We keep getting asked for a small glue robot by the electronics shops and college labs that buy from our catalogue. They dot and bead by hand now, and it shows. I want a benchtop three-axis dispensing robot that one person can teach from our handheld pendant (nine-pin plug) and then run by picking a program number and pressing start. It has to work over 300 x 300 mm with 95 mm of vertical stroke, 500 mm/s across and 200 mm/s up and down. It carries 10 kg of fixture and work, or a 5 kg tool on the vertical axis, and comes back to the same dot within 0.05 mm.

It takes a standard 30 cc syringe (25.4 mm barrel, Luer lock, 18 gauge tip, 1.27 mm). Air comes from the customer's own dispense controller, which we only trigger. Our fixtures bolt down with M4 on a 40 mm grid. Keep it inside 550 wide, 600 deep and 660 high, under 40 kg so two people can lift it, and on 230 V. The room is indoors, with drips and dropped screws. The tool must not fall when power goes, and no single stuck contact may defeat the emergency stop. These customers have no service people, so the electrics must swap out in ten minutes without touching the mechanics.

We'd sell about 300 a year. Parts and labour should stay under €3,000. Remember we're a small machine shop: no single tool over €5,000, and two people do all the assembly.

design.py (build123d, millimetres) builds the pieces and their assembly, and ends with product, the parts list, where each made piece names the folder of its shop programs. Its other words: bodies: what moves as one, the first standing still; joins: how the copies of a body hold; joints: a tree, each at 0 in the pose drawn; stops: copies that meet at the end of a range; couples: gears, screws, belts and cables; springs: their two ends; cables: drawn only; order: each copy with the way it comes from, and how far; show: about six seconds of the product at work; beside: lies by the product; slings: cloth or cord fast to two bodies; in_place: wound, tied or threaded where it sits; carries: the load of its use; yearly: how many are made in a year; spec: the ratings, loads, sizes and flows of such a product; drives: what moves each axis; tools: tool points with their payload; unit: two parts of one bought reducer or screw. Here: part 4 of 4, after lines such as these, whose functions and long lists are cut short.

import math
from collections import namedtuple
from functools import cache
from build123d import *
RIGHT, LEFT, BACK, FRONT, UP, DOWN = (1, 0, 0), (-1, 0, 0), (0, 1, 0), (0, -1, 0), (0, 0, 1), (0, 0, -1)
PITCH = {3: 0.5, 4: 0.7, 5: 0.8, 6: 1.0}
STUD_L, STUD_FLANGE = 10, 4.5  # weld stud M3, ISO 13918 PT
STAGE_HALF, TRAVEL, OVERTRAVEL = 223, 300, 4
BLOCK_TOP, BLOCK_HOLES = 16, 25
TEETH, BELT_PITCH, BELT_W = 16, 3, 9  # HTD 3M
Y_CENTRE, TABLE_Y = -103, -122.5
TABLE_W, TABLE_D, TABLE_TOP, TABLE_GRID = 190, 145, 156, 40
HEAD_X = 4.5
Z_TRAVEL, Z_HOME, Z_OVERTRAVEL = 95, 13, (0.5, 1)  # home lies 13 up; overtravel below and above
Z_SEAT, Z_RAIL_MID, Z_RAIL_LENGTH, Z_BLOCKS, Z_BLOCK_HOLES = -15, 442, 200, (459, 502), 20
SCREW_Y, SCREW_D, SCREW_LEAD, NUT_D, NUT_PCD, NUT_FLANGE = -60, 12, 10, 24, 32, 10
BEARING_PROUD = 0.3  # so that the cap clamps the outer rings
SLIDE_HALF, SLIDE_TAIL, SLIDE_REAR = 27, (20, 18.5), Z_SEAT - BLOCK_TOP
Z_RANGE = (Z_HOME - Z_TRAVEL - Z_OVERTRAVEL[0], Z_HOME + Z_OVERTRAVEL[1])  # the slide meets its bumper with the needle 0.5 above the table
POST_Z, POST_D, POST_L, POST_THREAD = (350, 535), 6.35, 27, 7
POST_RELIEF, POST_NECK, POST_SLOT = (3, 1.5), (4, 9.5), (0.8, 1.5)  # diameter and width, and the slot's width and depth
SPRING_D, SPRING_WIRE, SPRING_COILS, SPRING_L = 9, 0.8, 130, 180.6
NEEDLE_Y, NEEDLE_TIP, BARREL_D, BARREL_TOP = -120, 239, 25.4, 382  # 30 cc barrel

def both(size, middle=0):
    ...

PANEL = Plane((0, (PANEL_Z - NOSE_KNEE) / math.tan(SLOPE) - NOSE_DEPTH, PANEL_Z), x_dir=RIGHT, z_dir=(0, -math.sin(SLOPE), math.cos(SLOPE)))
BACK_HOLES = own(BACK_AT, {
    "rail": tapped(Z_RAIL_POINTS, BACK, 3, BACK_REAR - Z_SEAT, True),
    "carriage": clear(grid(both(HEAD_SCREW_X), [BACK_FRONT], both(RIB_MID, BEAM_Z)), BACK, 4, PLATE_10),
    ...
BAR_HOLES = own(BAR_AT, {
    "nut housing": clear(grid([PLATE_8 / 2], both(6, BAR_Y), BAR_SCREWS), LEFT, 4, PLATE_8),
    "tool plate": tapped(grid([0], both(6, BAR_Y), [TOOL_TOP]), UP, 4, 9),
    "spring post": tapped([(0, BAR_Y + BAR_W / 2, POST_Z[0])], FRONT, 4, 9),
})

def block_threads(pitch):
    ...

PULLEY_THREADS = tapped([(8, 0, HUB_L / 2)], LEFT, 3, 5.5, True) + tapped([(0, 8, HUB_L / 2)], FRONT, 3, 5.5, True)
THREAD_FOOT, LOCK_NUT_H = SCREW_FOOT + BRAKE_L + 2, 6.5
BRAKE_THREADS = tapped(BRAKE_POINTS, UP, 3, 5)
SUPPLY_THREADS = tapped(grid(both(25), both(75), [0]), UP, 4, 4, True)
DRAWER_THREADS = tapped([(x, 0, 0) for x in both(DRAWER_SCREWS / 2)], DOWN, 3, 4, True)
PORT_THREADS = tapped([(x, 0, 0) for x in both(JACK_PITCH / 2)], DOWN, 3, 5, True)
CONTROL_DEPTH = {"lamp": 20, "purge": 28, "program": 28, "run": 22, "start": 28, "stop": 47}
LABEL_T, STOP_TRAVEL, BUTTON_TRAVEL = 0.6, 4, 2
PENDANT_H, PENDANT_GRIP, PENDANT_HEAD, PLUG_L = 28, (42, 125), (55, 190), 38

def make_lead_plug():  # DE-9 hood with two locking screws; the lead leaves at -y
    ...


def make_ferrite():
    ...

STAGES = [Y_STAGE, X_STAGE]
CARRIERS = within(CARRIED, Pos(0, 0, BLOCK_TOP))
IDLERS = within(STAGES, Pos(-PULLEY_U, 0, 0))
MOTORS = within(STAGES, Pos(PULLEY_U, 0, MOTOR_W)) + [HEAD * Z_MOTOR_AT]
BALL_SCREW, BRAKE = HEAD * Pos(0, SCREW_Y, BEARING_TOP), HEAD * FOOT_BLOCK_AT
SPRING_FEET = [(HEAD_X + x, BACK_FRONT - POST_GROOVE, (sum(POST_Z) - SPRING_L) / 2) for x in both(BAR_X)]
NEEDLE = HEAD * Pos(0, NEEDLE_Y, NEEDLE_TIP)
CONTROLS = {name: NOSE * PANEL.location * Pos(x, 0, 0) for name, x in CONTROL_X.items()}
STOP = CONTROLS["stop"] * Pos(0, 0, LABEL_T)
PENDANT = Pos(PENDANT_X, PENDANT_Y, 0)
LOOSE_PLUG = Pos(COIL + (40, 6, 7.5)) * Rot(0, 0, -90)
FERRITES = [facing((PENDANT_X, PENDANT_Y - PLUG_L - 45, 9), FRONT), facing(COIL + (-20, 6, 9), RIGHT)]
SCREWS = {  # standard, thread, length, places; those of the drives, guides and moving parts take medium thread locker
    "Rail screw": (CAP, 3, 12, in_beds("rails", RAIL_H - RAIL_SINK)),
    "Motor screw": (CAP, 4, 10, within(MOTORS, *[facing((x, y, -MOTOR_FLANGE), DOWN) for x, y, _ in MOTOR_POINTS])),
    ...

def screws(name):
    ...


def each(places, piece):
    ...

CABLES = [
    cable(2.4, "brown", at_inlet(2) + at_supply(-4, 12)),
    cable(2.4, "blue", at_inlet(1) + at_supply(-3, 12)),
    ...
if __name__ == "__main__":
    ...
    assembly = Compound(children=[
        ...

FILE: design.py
        *each([PENDANT * Pos(0, 0, PENDANT_H / 2), LOOSE_PLUG], make_lead_plug()),  # Pendant plug
        *each(FERRITES, make_ferrite()),  # Ferrite
        *screws("Rail screw"),  # Rail screw
        *screws("Motor screw"),  # Motor screw
        *screws("Pulley set screw"),  # Pulley set screw
        *screws("Motor plate screw"),  # Motor plate screw
        *screws("Tension lock screw"),  # Tension lock screw
        *screws("Anchor screw"),  # Anchor screw
        *screws("Tension screw"),  # Tension screw
        *screws("Belt cover screw"),  # Belt cover screw
        *screws("Belt block screw"),  # Belt block screw
        *screws("Guide block screw"),  # Guide block screw
        *screws("End block screw"),  # End block screw
        *screws("Sensor screw"),  # Sensor screw
        *screws("Flag screw"),  # Flag screw
        *screws("Side strip screw"),  # Side strip screw
        *screws("Y cover screw"),  # Y cover screw
        *screws("X cover screw"),  # X cover screw
        *screws("Table screw"),  # Table screw
        *screws("Bulkhead screw"),  # Bulkhead screw
        *screws("Shell screw"),  # Shell screw
        *screws("Nose screw"),  # Nose screw
        *screws("Bottom plate screw"),  # Bottom plate screw
        *screws("Foot screw"),  # Foot screw
        *screws("Rear panel screw"),  # Rear panel screw
        *screws("Upright foot screw"),  # Upright foot screw
        *screws("Upright top screw"),  # Upright top screw
        *screws("Rear cover screw"),  # Rear cover screw
        *screws("Chain screw"),  # Chain screw
        *screws("Chain bracket screw"),  # Chain bracket screw
        *screws("Head screw"),  # Head screw
        *screws("Z rail screw"),  # Z rail screw
        *screws("Z block screw"),  # Z block screw
        *screws("Housing screw"),  # Housing screw
        *screws("Ball nut screw"),  # Ball nut screw
        *screws("Bearing block screw"),  # Bearing block screw
        *screws("Bearing cap screw"),  # Bearing cap screw
        *screws("Foot block screw"),  # Foot block screw
        *screws("Motor bracket screw"),  # Motor bracket screw
        *screws("Z tension screw"),  # Z tension screw
        *screws("Bar screw"),  # Bar screw
        *screws("Tool plate screw"),  # Tool plate screw
        *screws("Z cover screw"),  # Z cover screw
        *screws("Holder screw"),  # Holder screw
        *screws("Ring screw"),  # Ring screw
        *screws("Needle lock screw"),  # Needle lock screw
        *screws("Supply screw"),  # Supply screw
        *screws("Driver screw"),  # Driver screw
        *screws("Board screw"),  # Board screw
        *screws("Tray screw"),  # Tray screw
        *screws("Earth screw"),  # Earth screw
        *screws("Inlet screw"),  # Inlet screw
        *screws("Fan screw"),  # Fan screw
        *screws("Brake screw"),  # Brake screw
        *screws("Drawer screw"),  # Drawer screw
        *screws("Clip screw"),  # Clip screw
        *screws("Coupler screw"),  # Coupler screw
    ])


# ---------------------------------------------------------------- parts list, bodies and order of assembly

def copies(name, *numbers):
    return [f"{name}-{n}" for n in numbers]


def first(*names):
    return [f"{name}-1" for name in names]


def lot(name, part=0, parts=1):
    """The copies of a kind of screw, or one of several equal parts of them."""
    count = len(SCREWS[name][3]) // parts
    return copies(name, *range(part * count + 1, (part + 1) * count + 1))


def lots(*names):
    return [copy for name in names for copy in lot(name)]


def put(names, way=None, travel=60):
    return {"put": names} | ({"from": [round(v, 4) for v in way], "travel": travel} if way else {})


def fasten(name, part=0, parts=1):
    """One step for each direction from which these screws are driven."""
    _, _, length, places = SCREWS[name]
    steps = {}
    for copy in lot(name, part, parts):
        way = places[int(copy.rpartition("-")[2]) - 1].z_axis.direction
        steps.setdefault(tuple(round(v) for v in way), []).append(copy)
    return [put(names, way, length + 2) for way, names in steps.items()]


def aside(name, steps, way, travel):
    return [{"group": name, "steps": steps}, put([f"@{name}"], way, travel)]


def threads(holes):
    return [{"male": False, "d": h.d, "pitch": PITCH[h.d], "from": list(h.at), "to": list(h.at + h.way * h.depth)} for h in holes]


def thread(male, d, pitch, start, end):
    return [{"male": male, "d": d, "pitch": pitch, "from": [0, 0, start], "to": [0, 0, end]}]


def made(material, finish, *names):
    return {name: {"folder": name.lower().replace(" ", "_"), "material": material, "finish": finish} for name in names}


def bought(name, material, finish, grams, **more):
    return {"bought": name, "material": material, "finish": finish, "grams": grams, **more}


def earth_steps(n, way):
    """Lug n on its stud, under a serrated washer and a nut."""
    return [put([f"{name}-{n}"], way, 20) for name in ("Earth lug", "Lock washer", "Earth nut")]


def motor_steps(k, plate, way):
    """Motor k with its pulley, on its plate; way is where its shaft points."""
    return [
        put([f"Motor-{k + 1}", f"Motor rotor-{k + 1}"]), put([f"Pulley-{k + 1}"], way, 30), *fasten("Pulley set screw", k, 4),
        put([plate], way, 50), *fasten("Motor screw", k, 3),
    ]


def drive_steps(k):
    """Rails, motor, idler and belt of the stage k."""
    n, along, across, out = k + 1, STAGES[k].x_axis.direction, STAGES[k].y_axis.direction, STAGES[k].z_axis.direction
    bearings = [[f"Idler bearing inner-{b}", f"Idler bearing outer-{b}"] for b in (2 * n - 1, 2 * n)]
    return [
        put(copies("Rail", 2 * n - 1, 2 * n), out), *fasten("Rail screw", k, 2),
        *aside(f"motor {n}", motor_steps(k, f"Motor plate-{n}", out), -out, 120), *fasten("Motor plate screw", k, 2),
        *aside(f"tensioner {n}", [
            put([f"Tension slide-{n}"]), put([f"Idler axle-{n}"], out, 20),
            *aside(f"idler {n}", [put([f"Idler-{n}"]), put(bearings[0], -out, 10), put([f"Idler spacer-{n}"], out, 12), put(bearings[1], out, 10)], out, 20),
            put([f"Idler clip-{n}"], -along, 12),
        ], -out, 120), put(copies("Slot washer", 2 * n - 1, 2 * n), -out, 20), *fasten("Tension lock screw", k, 2),
        put(first(("Pull anchor", "Tension anchor")[k]), -out, 120), *fasten("Anchor screw", k, 2),
        *aside(f"belt {n}", [
            put([f"Belt block-{n}"]), put([f"Belt-{n}"], -out, 15), put([f"Belt cover-{n}"], across, 20), *fasten("Belt cover screw", k, 2),
        ], out, 60),
        *fasten("Tension screw", k, 2),  # to 45 N in each run; the lock screws are tightened after it
        put(copies("Guide block", 2 * n - 1, 2 * n), -along, 300),
    ]


def carrier_steps(k, carrier, end_block):
    """Carriage and end blocks of the stage k."""
    n, along, out = k + 1, STAGES[k].x_axis.direction, STAGES[k].z_axis.direction
    return [
        *aside(f"carrier {n}", [put(first(carrier)), put([f"Flag-{n}"], -along), *fasten("Flag screw", k, 3)], out, 60),
        *fasten("Guide block screw", k, 2), *fasten("Belt block screw", k, 2),
        *aside(f"far end {n}", [put([f"{end_block}-1"]), put([f"Bumper-{2 * n - 1}"], -along, 20)], out, 60),
        *aside(f"home end {n}", [put([f"{end_block}-2"]), put([f"Bumper-{2 * n}", f"Home sensor-{n}"], along, 20), *fasten("Sensor screw", k, 3)], out, 60),
        *fasten("End block screw", k, 2),
    ]


OUT = PANEL.z_dir
BLANKING_CAPS = copies("Narrow blanking cap", 1, 2, 3, 4) + copies("Wide blanking cap", 1, 2, 3, 4)
PORT_PLATE_STUDS, TIES = copies("Port plate stud", 1, 2, 3, 4), copies("Cable tie", 1, 2, 3) + copies("Motor cable tie", 1, 2)
NOSE_STEPS = [
    put(first("Nose")), put(copies("Nose dowel", 1, 2), BACK, 12),
    *aside("port plate", [put(first("Port plate")), put(PORT_PLATE_STUDS, BACK, 12)], FRONT, 30),
    put(copies("Port plate washer", 1, 2, 3, 4), BACK), put(copies("Port plate nut", 1, 2, 3, 4), BACK),
    put(copies("Port", 1, 2), BACK), put(copies("Jack screw", 1, 2, 3, 4), FRONT, 20),
    put(first("Power lamp", "Power lamp lens"), OUT), put(first("Purge button", "Purge button cap"), OUT), put(first("Start button", "Start button cap"), OUT),
    put(first("Stop collar"), OUT), put(first("Stop button", "Stop button head"), OUT),
    put(first("Lamp nut", "Stop button nut") + copies("Button nut", 1, 2), -OUT), put(first("Stop button contacts"), -OUT),
    put(first("Program selector"), OUT), put(first("Run switch", "Run switch rocker"), OUT),
]
BEAM_STEPS = [
    put(first("Beam")), put(copies("Bridge dowel", 5, 6), RIGHT, 20), put(copies("Bridge dowel", 7, 8), LEFT, 20), *drive_steps(1),
    put(first("Coupler"), BACK), *fasten("Coupler screw"), *carrier_steps(1, "X carriage", "X end block"), put(copies("Head dowel", 1, 2), FRONT, 20),
    put(first("X front cover"), FRONT), *fasten("X cover screw"),
]
BRIDGE_STEPS = [  # each piece goes on sideways over its dowels; the harness is drawn through the left upright before it goes on
    put(copies("Bridge dowel", 1, 2), LEFT, 20), put(copies("Bridge dowel", 3, 4), RIGHT, 20),
    put(first("Left upright"), LEFT, 30), *fasten("Upright foot screw", 0, 2), *aside("beam", BEAM_STEPS, RIGHT, 480), *fasten("Upright top screw", 1, 2),
    put(first("Right upright"), RIGHT, 30), *fasten("Upright foot screw", 1, 2), *fasten("Upright top screw", 0, 2), put(BLANKING_CAPS, UP, 15),
]
HEAD_STEPS = [
    put(first("Z back plate")), put(copies("Z dowel", 1, 2), UP, 12), put(copies("Z dowel", 3, 4), DOWN, 12), put(first("Z rail"), FRONT), *fasten("Z rail screw"),
    put(copies("Spring post", 3, 4) + copies("Lead clip", 1, 2), FRONT, 20), *fasten("Clip screw", 1, 2),
    put(["Z guide block-1"], UP, 120), put(["Z guide block-2"], UP, 120),
    *aside("slide plate", [put(first("Z slide plate")), put(copies("Z dowel", 5, 6), FRONT, 12)], FRONT, 60), *fasten("Z block screw"),
    *aside("nut housing", [put(first("Nut housing")), put(["Flag-3"], UP, 20), *fasten("Flag screw", 2, 3)], FRONT, 60), *fasten("Housing screw"),
    *aside("bearing block", [put(first("Z bearing block")), put(["Z bumper-1", "Home sensor-3"], DOWN, 20), *fasten("Sensor screw", 2, 3)], UP, 70),
    *fasten("Bearing block screw"), put(first("Ball screw", "Ball nut"), DOWN, 260),
    *[put([f"Fixed bearing inner-{n}", f"Fixed bearing outer-{n}"], UP) for n in (1, 2)], put(first("Lock nut"), UP), put(first("Bearing cap"), UP),
    *fasten("Bearing cap screw"), *fasten("Ball nut screw"),  # with the slide run up to the bearings, so that the nut centres itself
    put(first("Z brake", "Z brake rotor"), DOWN, 40), put(first("Foot bearing inner", "Foot bearing outer"), DOWN, 20),
    *aside("foot block", [put(first("Z foot block")), put(["Bumper-5"], UP, 20)], DOWN, 30), *fasten("Foot block screw"), *fasten("Brake screw"),
    put(["Pulley-4"], UP), *fasten("Pulley set screw", 3, 4),
    *[step for n, way in ((1, LEFT), (2, RIGHT)) for step in aside(f"bar {n}", [put([f"Z bar-{n}"]), put([f"Spring post-{n}"], BACK, 20)], way, 40)],
    *fasten("Bar screw"), put(first("Tool plate"), DOWN), *fasten("Tool plate screw"), put(["Z spring-1"], LEFT, 30), put(["Z spring-2"], RIGHT, 30),
    *aside("chain bracket", [put(first("Chain bracket")), put(copies("Chain clinch nut", 3, 4), DOWN, 10)], BACK, 40), *fasten("Chain bracket screw"),
    *aside("motor 3", motor_steps(2, "Z motor bracket-1", UP), BACK, 140), put(copies("Slot washer", 5, 6), UP, 20), *fasten("Motor bracket screw"),
    {"put": first("Z belt"), "in_place": "wound"},  # an endless belt, slipped over the flanges with the bracket pushed forward
    *fasten("Z tension screw"),
]
TRAY_STEPS = [
    put(first("Control tray")), put(copies("Standoff", 1, 2, 3, 4) + copies("Driver clinch nut", *range(1, 7)) + copies("Earth stud", 1, 5), DOWN, 20),
    put(copies("Tray clinch nut", 1, 2), FRONT, 10), *earth_steps(1, UP), *earth_steps(5, UP), *earth_steps(6, UP),
    put(copies("Drawer plug", 1, 2, 3), BACK, 30), *fasten("Drawer screw", 1, 2), put(first("Power supply", "Terminal cover"), UP),
    put(first("Motion board") + copies("Stepper driver", 1, 2, 3), UP), put(copies("Lock washer", 9, 10, 11, 12), DOWN, 10),
    *fasten("Supply screw"), *fasten("Driver screw"), *fasten("Board screw"),
    *aside("rear panel", [
        put(first("Rear panel")), put(["Earth stud-2"], BACK, 20), *earth_steps(2, FRONT),
        put(first("Mains inlet"), BACK), *fasten("Inlet screw"), put(["Fan-1", "Port-3"], FRONT), *fasten("Fan screw"),
        put(copies("Panel nut", *range(1, 7)), FRONT, 40), put(copies("Jack screw", 5, 6), BACK, 20), put(first("Inlet boot"), FRONT, 40),
    ], BACK, 60), *fasten("Tray screw"), {"put": TIES, "in_place": "threaded"},
]

WHITE, SILVER, BLACK = "#f1f1f4 paint", "aluminium", "#1c1c1e paint"
MILLED, FOLDED = "aluminium 6061-T6", "steel DC01"
STEPPER = "stepper motor NEMA 23, 56 x 56, shaft 6.35 with two flats, 1.2 N m, 2.8 A"
GUIDE = "profile rail and carriage miniature 15, long, 400 long, 6.37 kN"
Z_GUIDE = "profile rail and carriage miniature 15, standard, 200 long, 4.61 kN"
SCREW_SET = "ball screw and nut 12 x 10, thread 190 long, machined ends"
STOP_UNIT = "emergency stop button 22 mm, 35 mm head, twist release, 2 NC, 3 A"
PURGE_UNIT, START_UNIT = "push button 16 mm, round, 1 NO, 24 V 1 A", "push button 16 mm, oblong, 1 NO, 24 V 1 A"
RUN_UNIT, LAMP_UNIT = "snap-in rocker switch for a 14 x 20 window, on-off, 3 A", "panel indicator 6 mm, red, 2 V 10 mA"
PENDANT_UNIT, NEEDLE_UNIT = "teach pendant, 5 V, RS-232, with lead", "Luer lock dispensing tip, 18 gauge, 3/4 inch"
ANGULAR = "angular contact ball bearing 708, 8 x 22 x 7, paired"
BRAKE_UNIT = "slim spring-applied brake 0.32 N m, 24 V 5 W, 39 x 14, bore 8 with a flat"
SUPPLY_UNIT = "switching power supply in a vented case, with terminal cover, 230 V to 24 V, 8.8 A, 200 W"
TIE = bought("cable tie 3.6 x 140, nylon, 180 N", "PA6", "white plastic", 0.7, flexible=True)
STROKE = TRAVEL / 2 + OVERTRAVEL
Y_RANGE, X_RANGE = both(STROKE, Y_CENTRE - TABLE_Y), both(STROKE, -HEAD_X)
BELT_RATIO = 360 / (TEETH * BELT_PITCH)  # degrees a millimetre
WORK_Z, PURGE_X = TABLE_TOP + 2 - NEEDLE_TIP, -140

PIECES = {
    **made("aluminium A356", SILVER, "Base frame"),  # T6 from the foundry, before it is machined
    **made("aluminium A356", WHITE, "Nose"),
    **made("aluminium 6063-T6", SILVER, "Right upright", "Left upright", "Beam"),
    **made("aluminium 5052-H32", SILVER, "X front cover", "X rear cover"),
    **made(FOLDED, WHITE, "Shell", "Bulkhead", "Rear panel", "Y cover", "Y side strip", "Z cover", "Z cover cap"),
    **made(FOLDED, BLACK, "Bottom plate"),
    **made(FOLDED, "zinc steel", "Flag", "Belt cover", "Bearing cap", "Chain bracket"),
    **made("galvanised steel DX51D", "zinc steel", "Control tray"),
    **made(MILLED, WHITE, "Y end block"),
    **made(MILLED, SILVER, "X end block", "Motor plate", "Tension slide", "Tension anchor", "Belt block", "Saddle", "Table", "X carriage"),
    **made(MILLED, SILVER, "Z back plate", "Z bearing block", "Z motor bracket", "Z slide plate", "Nut housing", "Z bar", "Tool plate"),
    **made(MILLED, "#1c1c1e anodised", "Z foot block", "Syringe plate", "Syringe ring", "Needle guide"),
    **made("alloy steel 42CrMo4", "blackened steel", "Idler axle"),
    **made("stainless steel 303", "stainless steel", "Spring post"),
    **made("spring steel", "blackened steel", "Z spring"),
    **made("FR4", "green plastic", "Motion board"),
    **made(FOLDED, WHITE, "Port plate"),
    **made(MILLED, SILVER, "Pull anchor"),
    **made("brass C360", "brass", "Needle bush"),
    **{name: {"bought": f"{standard} M{d}x{length}", "finish": "stainless steel"} for name, (standard, d, length, _) in SCREWS.items()},
    "Foot": bought("rubber foot 30 x 15, screw hole M5, 21 kg", "rubber", "black rubber", 11),
    "Power lamp": bought(LAMP_UNIT, "brass", "chrome", 3, threads=thread(True, 6, 0.5, 0, -CONTROL_DEPTH["lamp"])),
    "Power lamp lens": bought(LAMP_UNIT, "PC", "#701818 plastic", 0.1),
    "Lamp nut": bought("panel nut M6 x 0.5", "brass", "chrome", 0.5, threads=thread(False, 6, 0.5, 0, 2)),
    "Purge button": bought(PURGE_UNIT, "PA6", "black plastic", 9, threads=thread(True, 16, 1, 0, -CONTROL_DEPTH["purge"])),
    "Purge button cap": bought(PURGE_UNIT, "PC", "#b08a48 plastic", 1),
    "Start button": bought(START_UNIT, "PA6", "black plastic", 10, threads=thread(True, 16, 1, 0, -CONTROL_DEPTH["start"])),
    "Start button cap": bought(START_UNIT, "PC", "#1f6b58 plastic", 2),
    "Button nut": bought("panel nut M16 x 1", "brass", "chrome", 3, threads=thread(False, 16, 1, 0, 3)),
    "Program selector": bought("snap-in two-digit BCD pushwheel switch for a 20 x 27 window", "PA6", "black plastic", 14),
    "Run switch": bought(RUN_UNIT, "PA6", "black plastic", 5),
    "Run switch rocker": bought(RUN_UNIT, "PC", "#c0281e plastic", 1),
    "Stop collar": bought("yellow legend disc 47 for a 22 mm hole", "PC", "#c4b560 plastic", 1),
    "Stop button": bought(STOP_UNIT, "PA6", "#e0a020 plastic", 10, threads=thread(True, 22, 1.5, -0.5, -13)),
    "Stop button head": bought(STOP_UNIT, "PA6", "#d01820 plastic", 12),
    "Stop button nut": bought(STOP_UNIT, "PA6", "grey plastic", 2, threads=thread(False, 22, 1.5, 0, 6)),
    "Stop button contacts": bought(STOP_UNIT, "PA6", "grey plastic", 28),
    "Port": bought("D-sub DE-9 panel connector with threaded inserts", "steel", "blackened steel", 7, threads=threads(PORT_THREADS)),
    "Jack screw": bought("D-sub jack screw M3", "brass", "chrome", 1, threads=thread(True, 3, 0.5, 0, -6)),
    "Power supply": bought(SUPPLY_UNIT, "aluminium", "aluminium", 660, threads=threads(SUPPLY_THREADS)),
    "Terminal cover": bought(SUPPLY_UNIT, "PC", "clear", 3),
    "Inlet boot": bought("insulating boot for a C14 inlet with switch and fuse", "PVC", "black rubber", 10),
    "Drawer socket": bought("drawer connector socket, 24 ways, 8 A, earth contacts make first", "PBT-GF30", "black plastic", 16, threads=threads(DRAWER_THREADS)),
    "Drawer plug": bought("drawer connector plug, 24 ways, 8 A, floats 1.5 each way", "PBT-GF30", "black plastic", 14, threads=threads(DRAWER_THREADS)),
    "Coupler": bought("screw-on connector block with keyed plugs of 4, 3 and 2 ways, 5 A", "PA6", "white plastic", 8),
    "Loom clip": bought("nylon P-clip 12 mm, 10 wide, M4, black", "PA6", "black plastic", 0.95, flexible=True),
    "Lead clip": bought("nylon P-clip 3 mm, 10 wide, M4, black", "PA6", "black plastic", 0.5, flexible=True),
    "Cable tie": TIE,
    "Motor cable tie": TIE,
    "Chain tie": TIE | {"finish": "black plastic"},
    "Stepper driver": bought("microstep driver 20 to 50 V, 4.2 A, 6400 pulses a turn, plug-in terminals", "aluminium", "black paint", 230),
    "Mains inlet": bought("IEC appliance inlet with switch and fuse, C14, 10 A, screwed", "PA6", "black plastic", 30),
    "Fan": bought("case fan 40 mm, 24 V 1.2 W", "PBT-GF30", "black plastic", 17),
    "Standoff": {"bought": "STANDOFF M3x6"},
    "Driver clinch nut": {"bought": "CLINCH M3"},
    "Chain clinch nut": {"bought": "CLINCH M3"},
    "Tray clinch nut": {"bought": "CLINCH M4"},
    "Earth stud": {"bought": "STUD M4x12"},
    "Earth lug": bought("crimp ring terminal M4, 2 x 0.75 mm2", "copper", "tin", 1),
    "Lock washer": bought("serrated lock washer DIN 6798 A for M4", "spring steel", "zinc steel", 0.1),
    "Slot washer": {"bought": "ISO7089 M4"},
    "Earth nut": {"bought": "ISO4032 M4"},
    "Panel nut": {"bought": "ISO4032 M3"},
    "Port plate stud": bought(
        "weld stud M3 x 10, ISO 13918 PT, steel 4.8, copper plated", "mild steel S235", "copper plated steel", 0.52, threads=thread(True, 3, PITCH[3], 2, STUD_L),
    ),
    "Port plate washer": {"bought": "ISO7089 M3"},
    "Port plate nut": {"bought": "ISO4032 M3"},
    **{name: {"bought": "ISO2338 4x10"} for name in ("Table dowel", "Head dowel", "Z dowel", "Nose dowel")},
    "Bridge dowel": {"bought": "ISO2338 6x16"},
    "Idler clip": {"bought": "DIN6799 3.2"},
    "Idler bearing inner": {"bought": "BEARING 684"},
    "Idler bearing outer": {"bought": "BEARING 684"},
    "Foot bearing inner": {"bought": "BEARING 686"},
    "Foot bearing outer": {"bought": "BEARING 686"},
    "Fixed bearing inner": bought(ANGULAR, "bearing steel", "ground steel", 4),
    "Fixed bearing outer": bought(ANGULAR, "bearing steel", "ground steel", 8),
    "Lock nut": bought("self-locking bearing nut M8 x 1", "steel", "blackened steel", 5, threads=thread(False, 8, 1, 0, LOCK_NUT_H)),
    "Ball screw": bought(SCREW_SET, "bearing steel", "bright steel", 190, threads=thread(True, 8, 1, -1, BEARING_PROUD + LOCK_NUT_H)),
    "Ball nut": bought(SCREW_SET, "bearing steel", "grey steel", 137),
    "Z brake": bought(BRAKE_UNIT, "steel", "zinc steel", 88, threads=threads(BRAKE_THREADS)),
    "Z brake rotor": bought(BRAKE_UNIT, "steel", "grey steel", 8),
    "Grommet": bought("rubber grommet for a 20 mm hole, 20 x 15, 1.5 mm panel", "rubber", "black rubber", 2, flexible=True),

    "Narrow blanking cap": bought("flush push-in cap for a 15 x 7 opening", "LDPE", "#c4c7cc plastic", 0.6),
    "Wide blanking cap": bought("flush push-in cap for a 15 x 21 opening", "LDPE", "#c4c7cc plastic", 1.2),
    "Harness grommet": bought("rubber sleeve grommet for a 22 mm hole, bore 19, 22 long", "rubber", "black rubber", 3),
    "Cable chain": bought(
        "cable chain with snap-open bars, inside 9 x 16, bend radius 20, 26 links, end brackets with tie tongues", "PA6", "black plastic", 56, flexible=True,
    ),
    "Bumper": bought("urethane rubber stop buffer 10 x 15, 90 Shore A, one stud M4 x 6", "rubber", "black rubber", 3, threads=thread(True, 4, 0.7, 0, -6)),
    "Z bumper": bought("urethane rubber stop buffer 10 x 8, 90 Shore A, one stud M4 x 6", "rubber", "black rubber", 2, threads=thread(True, 4, 0.7, 0, -6)),
    "Rail": bought(GUIDE, "bearing steel", "ground steel", 424),
    "Guide block": bought(GUIDE, "bearing steel", "ground steel", 92, threads=threads(block_threads(BLOCK_HOLES))),
    "Z rail": bought(Z_GUIDE, "bearing steel", "ground steel", 212),
    "Z guide block": bought(Z_GUIDE, "bearing steel", "ground steel", 59, threads=threads(block_threads(Z_BLOCK_HOLES))),
    "Motor": bought(STEPPER, "laminated steel", "black paint", 490),
    "Motor rotor": bought(STEPPER, "steel", "ground steel", 210),
    "Pulley": bought("timing pulley HTD 3M, 16 teeth, 9 mm belt, bore 6.35", "aluminium", "aluminium", 6, threads=threads(PULLEY_THREADS)),
    "Idler": bought("toothed idler pulley HTD 3M, 16 teeth, 9 mm belt", "aluminium", "aluminium", 3),
    "Idler spacer": bought("bearing spacer sleeve 4.2 x 5.6 x 4.5", "steel", "bright steel", 0.4),
    "Belt": bought("timing belt round-tooth 3 mm, 9 wide, open, 804 long", "rubber", "black rubber", 17, flexible=True),
    "Z belt": bought("timing belt round-tooth 3 mm, 9 wide, endless, 228 long, 76 teeth", "rubber", "black rubber", 5, flexible=True),
    "Home sensor": bought("slotted optical sensor, flat mounting, 5 mm slot, 5 V, NPN, with socket", "PC", "black plastic", 3),
    "Thumb screw": bought("knurled thumb screw M4 x 16, low, head 16 x 3.5", "stainless steel 303", "stainless steel", 7, threads=thread(True, 4, 0.7, 0, -16)),
    "Syringe": bought("dispensing syringe barrel 30 cc, Luer lock", "PP", "clear", 14),  # its air cap and hose come with the separate dispense controller
    "Needle hub": bought(NEEDLE_UNIT, "PP", "#d8506c plastic", 0.4),
    "Needle": bought(NEEDLE_UNIT, "stainless steel 304", "stainless steel", 0.13),
    "Pendant": bought(PENDANT_UNIT, "ABS", "#b9b4b4 plastic", 300),
    "Pendant display": bought(PENDANT_UNIT, "PC", "black plastic", 6),
    "Pendant keypad": bought(PENDANT_UNIT, "PET", "#7478c8 plastic", 6),
    "Pendant plug": bought(PENDANT_UNIT, "PVC", "#bdb2aa plastic", 18),
    "Ferrite": bought("moulded-on ferrite sleeve for a 5 mm lead", "ferrite", "#bdb2aa plastic", 22),
}
PIECES["Spring post"]["threads"] = thread(True, 4, PITCH[4], -POST_RELIEF[1], -POST_THREAD)
PIECES["Z bar"]["threads"] = threads(BAR_HOLES["spring post"] + BAR_HOLES["tool plate"])
PIECES["Z back plate"]["threads"] = threads([h for group in BACK_HOLES.values() for h in group if h.kind == "tap"])
PIECES["Y cover screw"]["finish"] = WHITE
PIECES["Holder screw"]["finish"] = PIECES["Needle lock screw"]["finish"] = "blackened steel"


def hinge(name, on, place):
    return {"name": name, "type": "hinge", "on": on, "moves": name, "at": list(place.position), "axis": list(place.z_axis.direction)}


def button(name, place, travel):
    return {"name": name, "type": "slide", "on": "base", "moves": name, "at": list(place.position), "axis": list(-OUT), "range": [0, travel]}


def carried(k):
    """What rides on the blocks of the stage k, besides its carriage."""
    screws = [copy for name in ("Belt cover screw", "Belt block screw", "Guide block screw") for copy in lot(name, k, 2)] + lot("Flag screw", k, 3)
    return [f"Belt block-{k + 1}", f"Belt cover-{k + 1}", f"Flag-{k + 1}", *copies("Guide block", 2 * k + 1, 2 * k + 2), *screws]


DOWELLED = [
    ("Table dowel", "Saddle", (1, 2)), ("Nose dowel", "Nose", (1, 2)), ("Head dowel", "X carriage", (1, 2)), ("Z dowel", "Z back plate", (1, 2, 3, 4)),
    ("Z dowel", "Z slide plate", (5, 6)), ("Bridge dowel", "Base frame", (1, 2, 3, 4)), ("Bridge dowel", "Beam", (5, 6, 7, 8)),
]

product = {
    "name": "Benchtop three-axis glue dispensing robot",
    "yearly": 300,
    "pieces": PIECES,
    "bodies": {
        "base": first("Base frame"),
        "table": first("Saddle", "Table") + carried(0) + copies("Table dowel", 1, 2) + lot("Table screw"),
        "head": [
            *first("X carriage", "Z back plate", "Z rail", "Z bearing block", "Bearing cap", "Z foot block", "Foot bearing outer", "Z motor bracket", "Z belt"),
            *first("Chain bracket", "Z cover", "Z cover cap"), *carried(1), "Motor-3", "Home sensor-3", *copies("Fixed bearing outer", 1, 2),
            *first("Z bumper", "Z brake"), "Bumper-5", *copies("Head dowel", 1, 2), *copies("Z dowel", 1, 2, 3, 4), *copies("Lead clip", 1, 2),
            *lot("Clip screw", 1, 2), *copies("Spring post", 3, 4), *copies("Z spring", 1, 2), *copies("Chain clinch nut", 3, 4),
            *copies("Slot washer", 5, 6), *lot("Motor screw", 2, 3), *lot("Sensor screw", 2, 3), *lot("Chain screw", 1, 2), "Chain tie-2",
            *lots("Chain bracket screw", "Head screw", "Z rail screw", "Bearing block screw", "Bearing cap screw", "Foot block screw"),
            *lots("Motor bracket screw", "Z tension screw", "Z cover screw", "Brake screw"),
        ],
        "slide": [
            *first("Z slide plate", "Nut housing", "Ball nut", "Tool plate", "Syringe plate", "Syringe ring", "Needle guide", "Thumb screw"),
            *first("Syringe", "Needle hub", "Needle", "Needle bush"), *copies("Z dowel", 5, 6),
            "Flag-3", *copies("Z guide block", 1, 2), *copies("Z bar", 1, 2), *copies("Spring post", 1, 2),
            *lot("Flag screw", 2, 3), *lots("Z block screw", "Housing screw", "Ball nut screw", "Bar screw", "Tool plate screw"),
            *lots("Holder screw", "Ring screw", "Needle lock screw"),
        ],
        **{f"{axis} motor": [f"Motor rotor-{k + 1}", f"Pulley-{k + 1}", *lot("Pulley set screw", k, 4)] for k, axis in enumerate("YXZ")},
        **{f"{axis} idler": [f"Idler-{k + 1}", *copies("Idler bearing outer", 2 * k + 1, 2 * k + 2)] for k, axis in enumerate("YX")},
        "Z screw": [
            *first("Ball screw", "Lock nut", "Foot bearing inner", "Z brake rotor"), *copies("Fixed bearing inner", 1, 2), "Pulley-4", *lot("Pulley set screw", 3, 4),
        ],
        "start": first("Start button cap"),
        "purge": first("Purge button cap"),
        "stop": first("Stop button head"),
    },
    "joins": [
        ["Bulkhead-1", "Shell-1", "weld"],  # TIG, ground flush
        ["Z cover cap-1", "Z cover-1", "weld"],  # TIG, ground flush
        *[[name, "Nose-1", "snap"] for name in first("Program selector", "Run switch")],
        *[[name, "Control tray-1", "press"] for name in copies("Standoff", 1, 2, 3, 4) + copies("Driver clinch nut", *range(1, 7))],
        *[[name, "Control tray-1", "press"] for name in copies("Tray clinch nut", 1, 2) + copies("Earth stud", 1, 5)],
        *[[name, "Port plate-1", "weld"] for name in PORT_PLATE_STUDS],  # by capacitor discharge, which leaves no mark on its face
        *[[f"Chain clinch nut-{n}", "X rear cover-1" if n < 3 else "Chain bracket-1", "press"] for n in (1, 2, 3, 4)],
        *[[f"Idler axle-{n}", f"Tension slide-{n}", "press"] for n in (1, 2)],
        *[[f"Idler bearing outer-{n}", f"Idler-{(n + 1) // 2}", "press"] for n in (1, 2, 3, 4)],
        *[[f"{name}-{n}", f"{piece}-1", "press"] for name, piece, numbers in DOWELLED for n in numbers],
        *[[name, ("Left upright-1", "Right upright-1")[k % 2], "press"] for k, name in enumerate(BLANKING_CAPS)],
        *[[f"Earth stud-{n}", sheet, "press"] for n, sheet in enumerate(first("Rear panel", "Bulkhead", "Bottom plate"), 2)],
        ["Harness grommet-1", "Base frame-1", "press"],
        ["Inlet boot-1", "Mains inlet-1", "press"],
        ["Foot bearing inner-1", "Ball screw-1", "press"],
        ["Needle hub-1", "Syringe-1", "press"],  # the Luer taper, drawn tight by the collar's thread
    ],
    "joints": [
        {"name": "Y", "type": "slide", "on": "base", "moves": "table", "at": list(CARRIERS[0].position), "axis": BACK, "range": Y_RANGE},
        {"name": "X", "type": "slide", "on": "base", "moves": "head", "at": list(CARRIERS[1].position), "axis": RIGHT, "range": X_RANGE},
        {"name": "Z", "type": "slide", "on": "head", "moves": "slide", "at": [HEAD_X, SLIDE_REAR, sum(Z_BLOCKS) / 2], "axis": UP, "range": Z_RANGE},
        *[hinge(f"{axis} motor", on, place) for axis, on, place in zip("YXZ", ("base", "base", "head"), MOTORS)],
        *[hinge(f"{axis} idler", "base", place) for axis, place in zip("YX", IDLERS)],
        hinge("Z screw", "head", BALL_SCREW),
        button("start", CONTROLS["start"], BUTTON_TRAVEL),
        button("purge", CONTROLS["purge"], BUTTON_TRAVEL),
        button("stop", STOP, STOP_TRAVEL),
    ],
    "stops": [
        {"joint": "Y", "at": Y_RANGE[0], "between": ["Saddle-1", "Bumper-2"]},
        {"joint": "Y", "at": Y_RANGE[1], "between": ["Saddle-1", "Bumper-1"]},
        {"joint": "X", "at": X_RANGE[0], "between": ["X carriage-1", "Bumper-3"]},
        {"joint": "X", "at": X_RANGE[1], "between": ["X carriage-1", "Bumper-4"]},
        {"joint": "Z", "at": Z_RANGE[0], "between": ["Z slide plate-1", "Bumper-5"]},
        {"joint": "Z", "at": Z_RANGE[1], "between": ["Z slide plate-1", "Z bumper-1"]},
    ],
    "couples": [
        {"follows": "Y motor", "drive": "Y", "ratio": -BELT_RATIO, "between": ["Pulley-1", "Belt block-1"], "belt": "Belt-1"},
        {"follows": "X motor", "drive": "X", "ratio": BELT_RATIO, "between": ["Pulley-2", "Belt block-2"], "belt": "Belt-2"},
        {"follows": "Y idler", "drive": "Y motor", "between": ["Idler-1", "Pulley-1"], "belt": "Belt-1"},
        {"follows": "X idler", "drive": "X motor", "between": ["Idler-2", "Pulley-2"], "belt": "Belt-2"},
        {"follows": "Z screw", "drive": "Z", "ratio": -360 / SCREW_LEAD, "between": ["Ball screw-1", "Ball nut-1"], "unit": True},
        {"follows": "Z motor", "drive": "Z screw", "between": ["Pulley-3", "Pulley-4"], "belt": "Z belt-1"},
    ],
    "drives": [  # rated at a third of the holding torque (Z, at 1200 rpm, a quarter), peak at half
        {"joint": "Y", "by": ["Motor-1", "Motor rotor-1"], "rated": 52, "peak": 78, "speed": 500},
        {"joint": "X", "by": ["Motor-2", "Motor rotor-2"], "rated": 52, "peak": 78, "speed": 500},
        {"joint": "Z", "by": ["Motor-3", "Motor rotor-3"], "rated": 170, "peak": 340, "speed": 200, "brake": True},
    ],
    "tools": [
        {"on": "Needle-1", "at": list(NEEDLE.position), "payload_kg": 5},  # a tool of that mass is screwed to the tool plate; taken at the needle
        {"on": "Table-1", "at": [0, TABLE_Y, TABLE_TOP], "payload_kg": 10},
    ],
    # The springs balance the bare slide. Without power the brake holds it: the rated tool puts 0.08 N m on the screw, a quarter of what the brake bears.
    "springs": [{"copy": f"Z spring-{n}", "from": ["head", [x, y, z + SPRING_L]], "to": ["slide", [x, y, z]]} for n, (x, y, z) in enumerate(SPRING_FEET, 1)],
    "slings": [["Cable chain-1", "base", "head"]],
    "cables": CABLES,
    "carries": [{"on": ["Table-1"], "newtons": 100}, {"on": ["Tool plate-1"], "newtons": 50}],
    "beside": first("Pendant", "Pendant display", "Pendant keypad") + copies("Pendant plug", 1, 2) + copies("Ferrite", 1, 2),
    "order": [
        put(first("Base frame")), put(first("Harness grommet"), LEFT, 30), *drive_steps(0),
        put(copies("Earth lug", 7, 8) + copies("Loom clip", 1, 2), DOWN), put(copies("Lock washer", 7, 8), DOWN), *fasten("Earth screw"), *fasten("Clip screw", 0, 2),
        *aside("shell", [put(first("Bulkhead")), put(["Earth stud-3"], FRONT, 20), put(first("Shell"), BACK, 20), *earth_steps(3, BACK)], UP, 130),
        *fasten("Bulkhead screw"), *fasten("Shell screw"), put(copies("Drawer socket", 1, 2, 3), FRONT, 30), *fasten("Drawer screw", 0, 2),
        put(copies("Y side strip", 1, 2), UP), *fasten("Side strip screw"), *carrier_steps(0, "Saddle", "Y end block"),
        put(first("Y cover"), UP), *fasten("Y cover screw"), put(copies("Table dowel", 1, 2), UP, 20), put(first("Table"), UP), *fasten("Table screw"),
        *aside("nose", NOSE_STEPS, FRONT, 60), *fasten("Nose screw"),
        *aside("bottom plate", [put(first("Bottom plate")), put(["Earth stud-4"], DOWN, 20), *earth_steps(4, UP)], DOWN, 60),
        *fasten("Bottom plate screw"), put(copies("Foot", 1, 2, 3, 4), DOWN), *fasten("Foot screw"),
        *BRIDGE_STEPS,
        *aside("X rear cover", [put(first("X rear cover")), put(copies("Chain clinch nut", 1, 2), DOWN, 10), put(first("Grommet"), UP, 20)], BACK, 80),
        *fasten("Rear cover screw"), *aside("head", HEAD_STEPS, FRONT, 120), *fasten("Head screw"),
        put(first("Cable chain"), BACK), *fasten("Chain screw"), {"put": copies("Chain tie", 1, 2), "in_place": "tied"},
        *aside("control tray", TRAY_STEPS, BACK, 510), *fasten("Rear panel screw"),
        *aside("Z cover", [put(first("Z cover")), put(first("Z cover cap"), UP, 110)], UP, 270), *fasten("Z cover screw"),
        *aside("holder", [
            put(first("Syringe plate")), put(first("Syringe ring", "Needle guide"), FRONT, 20), *fasten("Ring screw"),
            put(first("Needle bush"), UP, 20), *fasten("Needle lock screw"),
        ], FRONT, 40),
        *fasten("Holder screw"), *aside("syringe", [put(first("Syringe")), put(first("Needle hub", "Needle"), DOWN, 20)], UP, 160),
        put(first("Thumb screw"), FRONT, 20),
        put(first("Pendant", "Pendant display", "Pendant keypad", "Pendant plug"), UP), put(["Pendant plug-2", *copies("Ferrite", 1, 2)], UP),
    ],
    "show": [
        {"move": {"Y": -125, "X": PURGE_X, "Z": Z_HOME}, "seconds": 0.8},
        {"move": {"start": BUTTON_TRAVEL}, "seconds": 0.2},
        {"move": {"start": 0, "Y": 55, "X": -75}, "seconds": 0.7},
        {"move": {"Z": WORK_Z}, "seconds": 0.6},
        {"move": {"X": 70}, "seconds": 0.7},
        {"move": {"Y": -55}, "seconds": 0.6},
        {"move": {"X": -75}, "seconds": 0.7},
        {"move": {"Y": 55}, "seconds": 0.6},
        {"move": {"Z": 0}, "seconds": 0.6},
        {"move": {"X": 0, "Y": 0}, "seconds": 0.6},
    ],
    "spec": {
        "grams": 35000,
        "volts": 230,
        "watts": 200,
        "flows": [{"of": "glue", "bar": 5.5, "in": [HEAD_X, NEEDLE_Y, BARREL_TOP - 3], "out": [HEAD_X, NEEDLE_Y, NEEDLE_TIP + 1], "bore": 0.8}],
    },
}
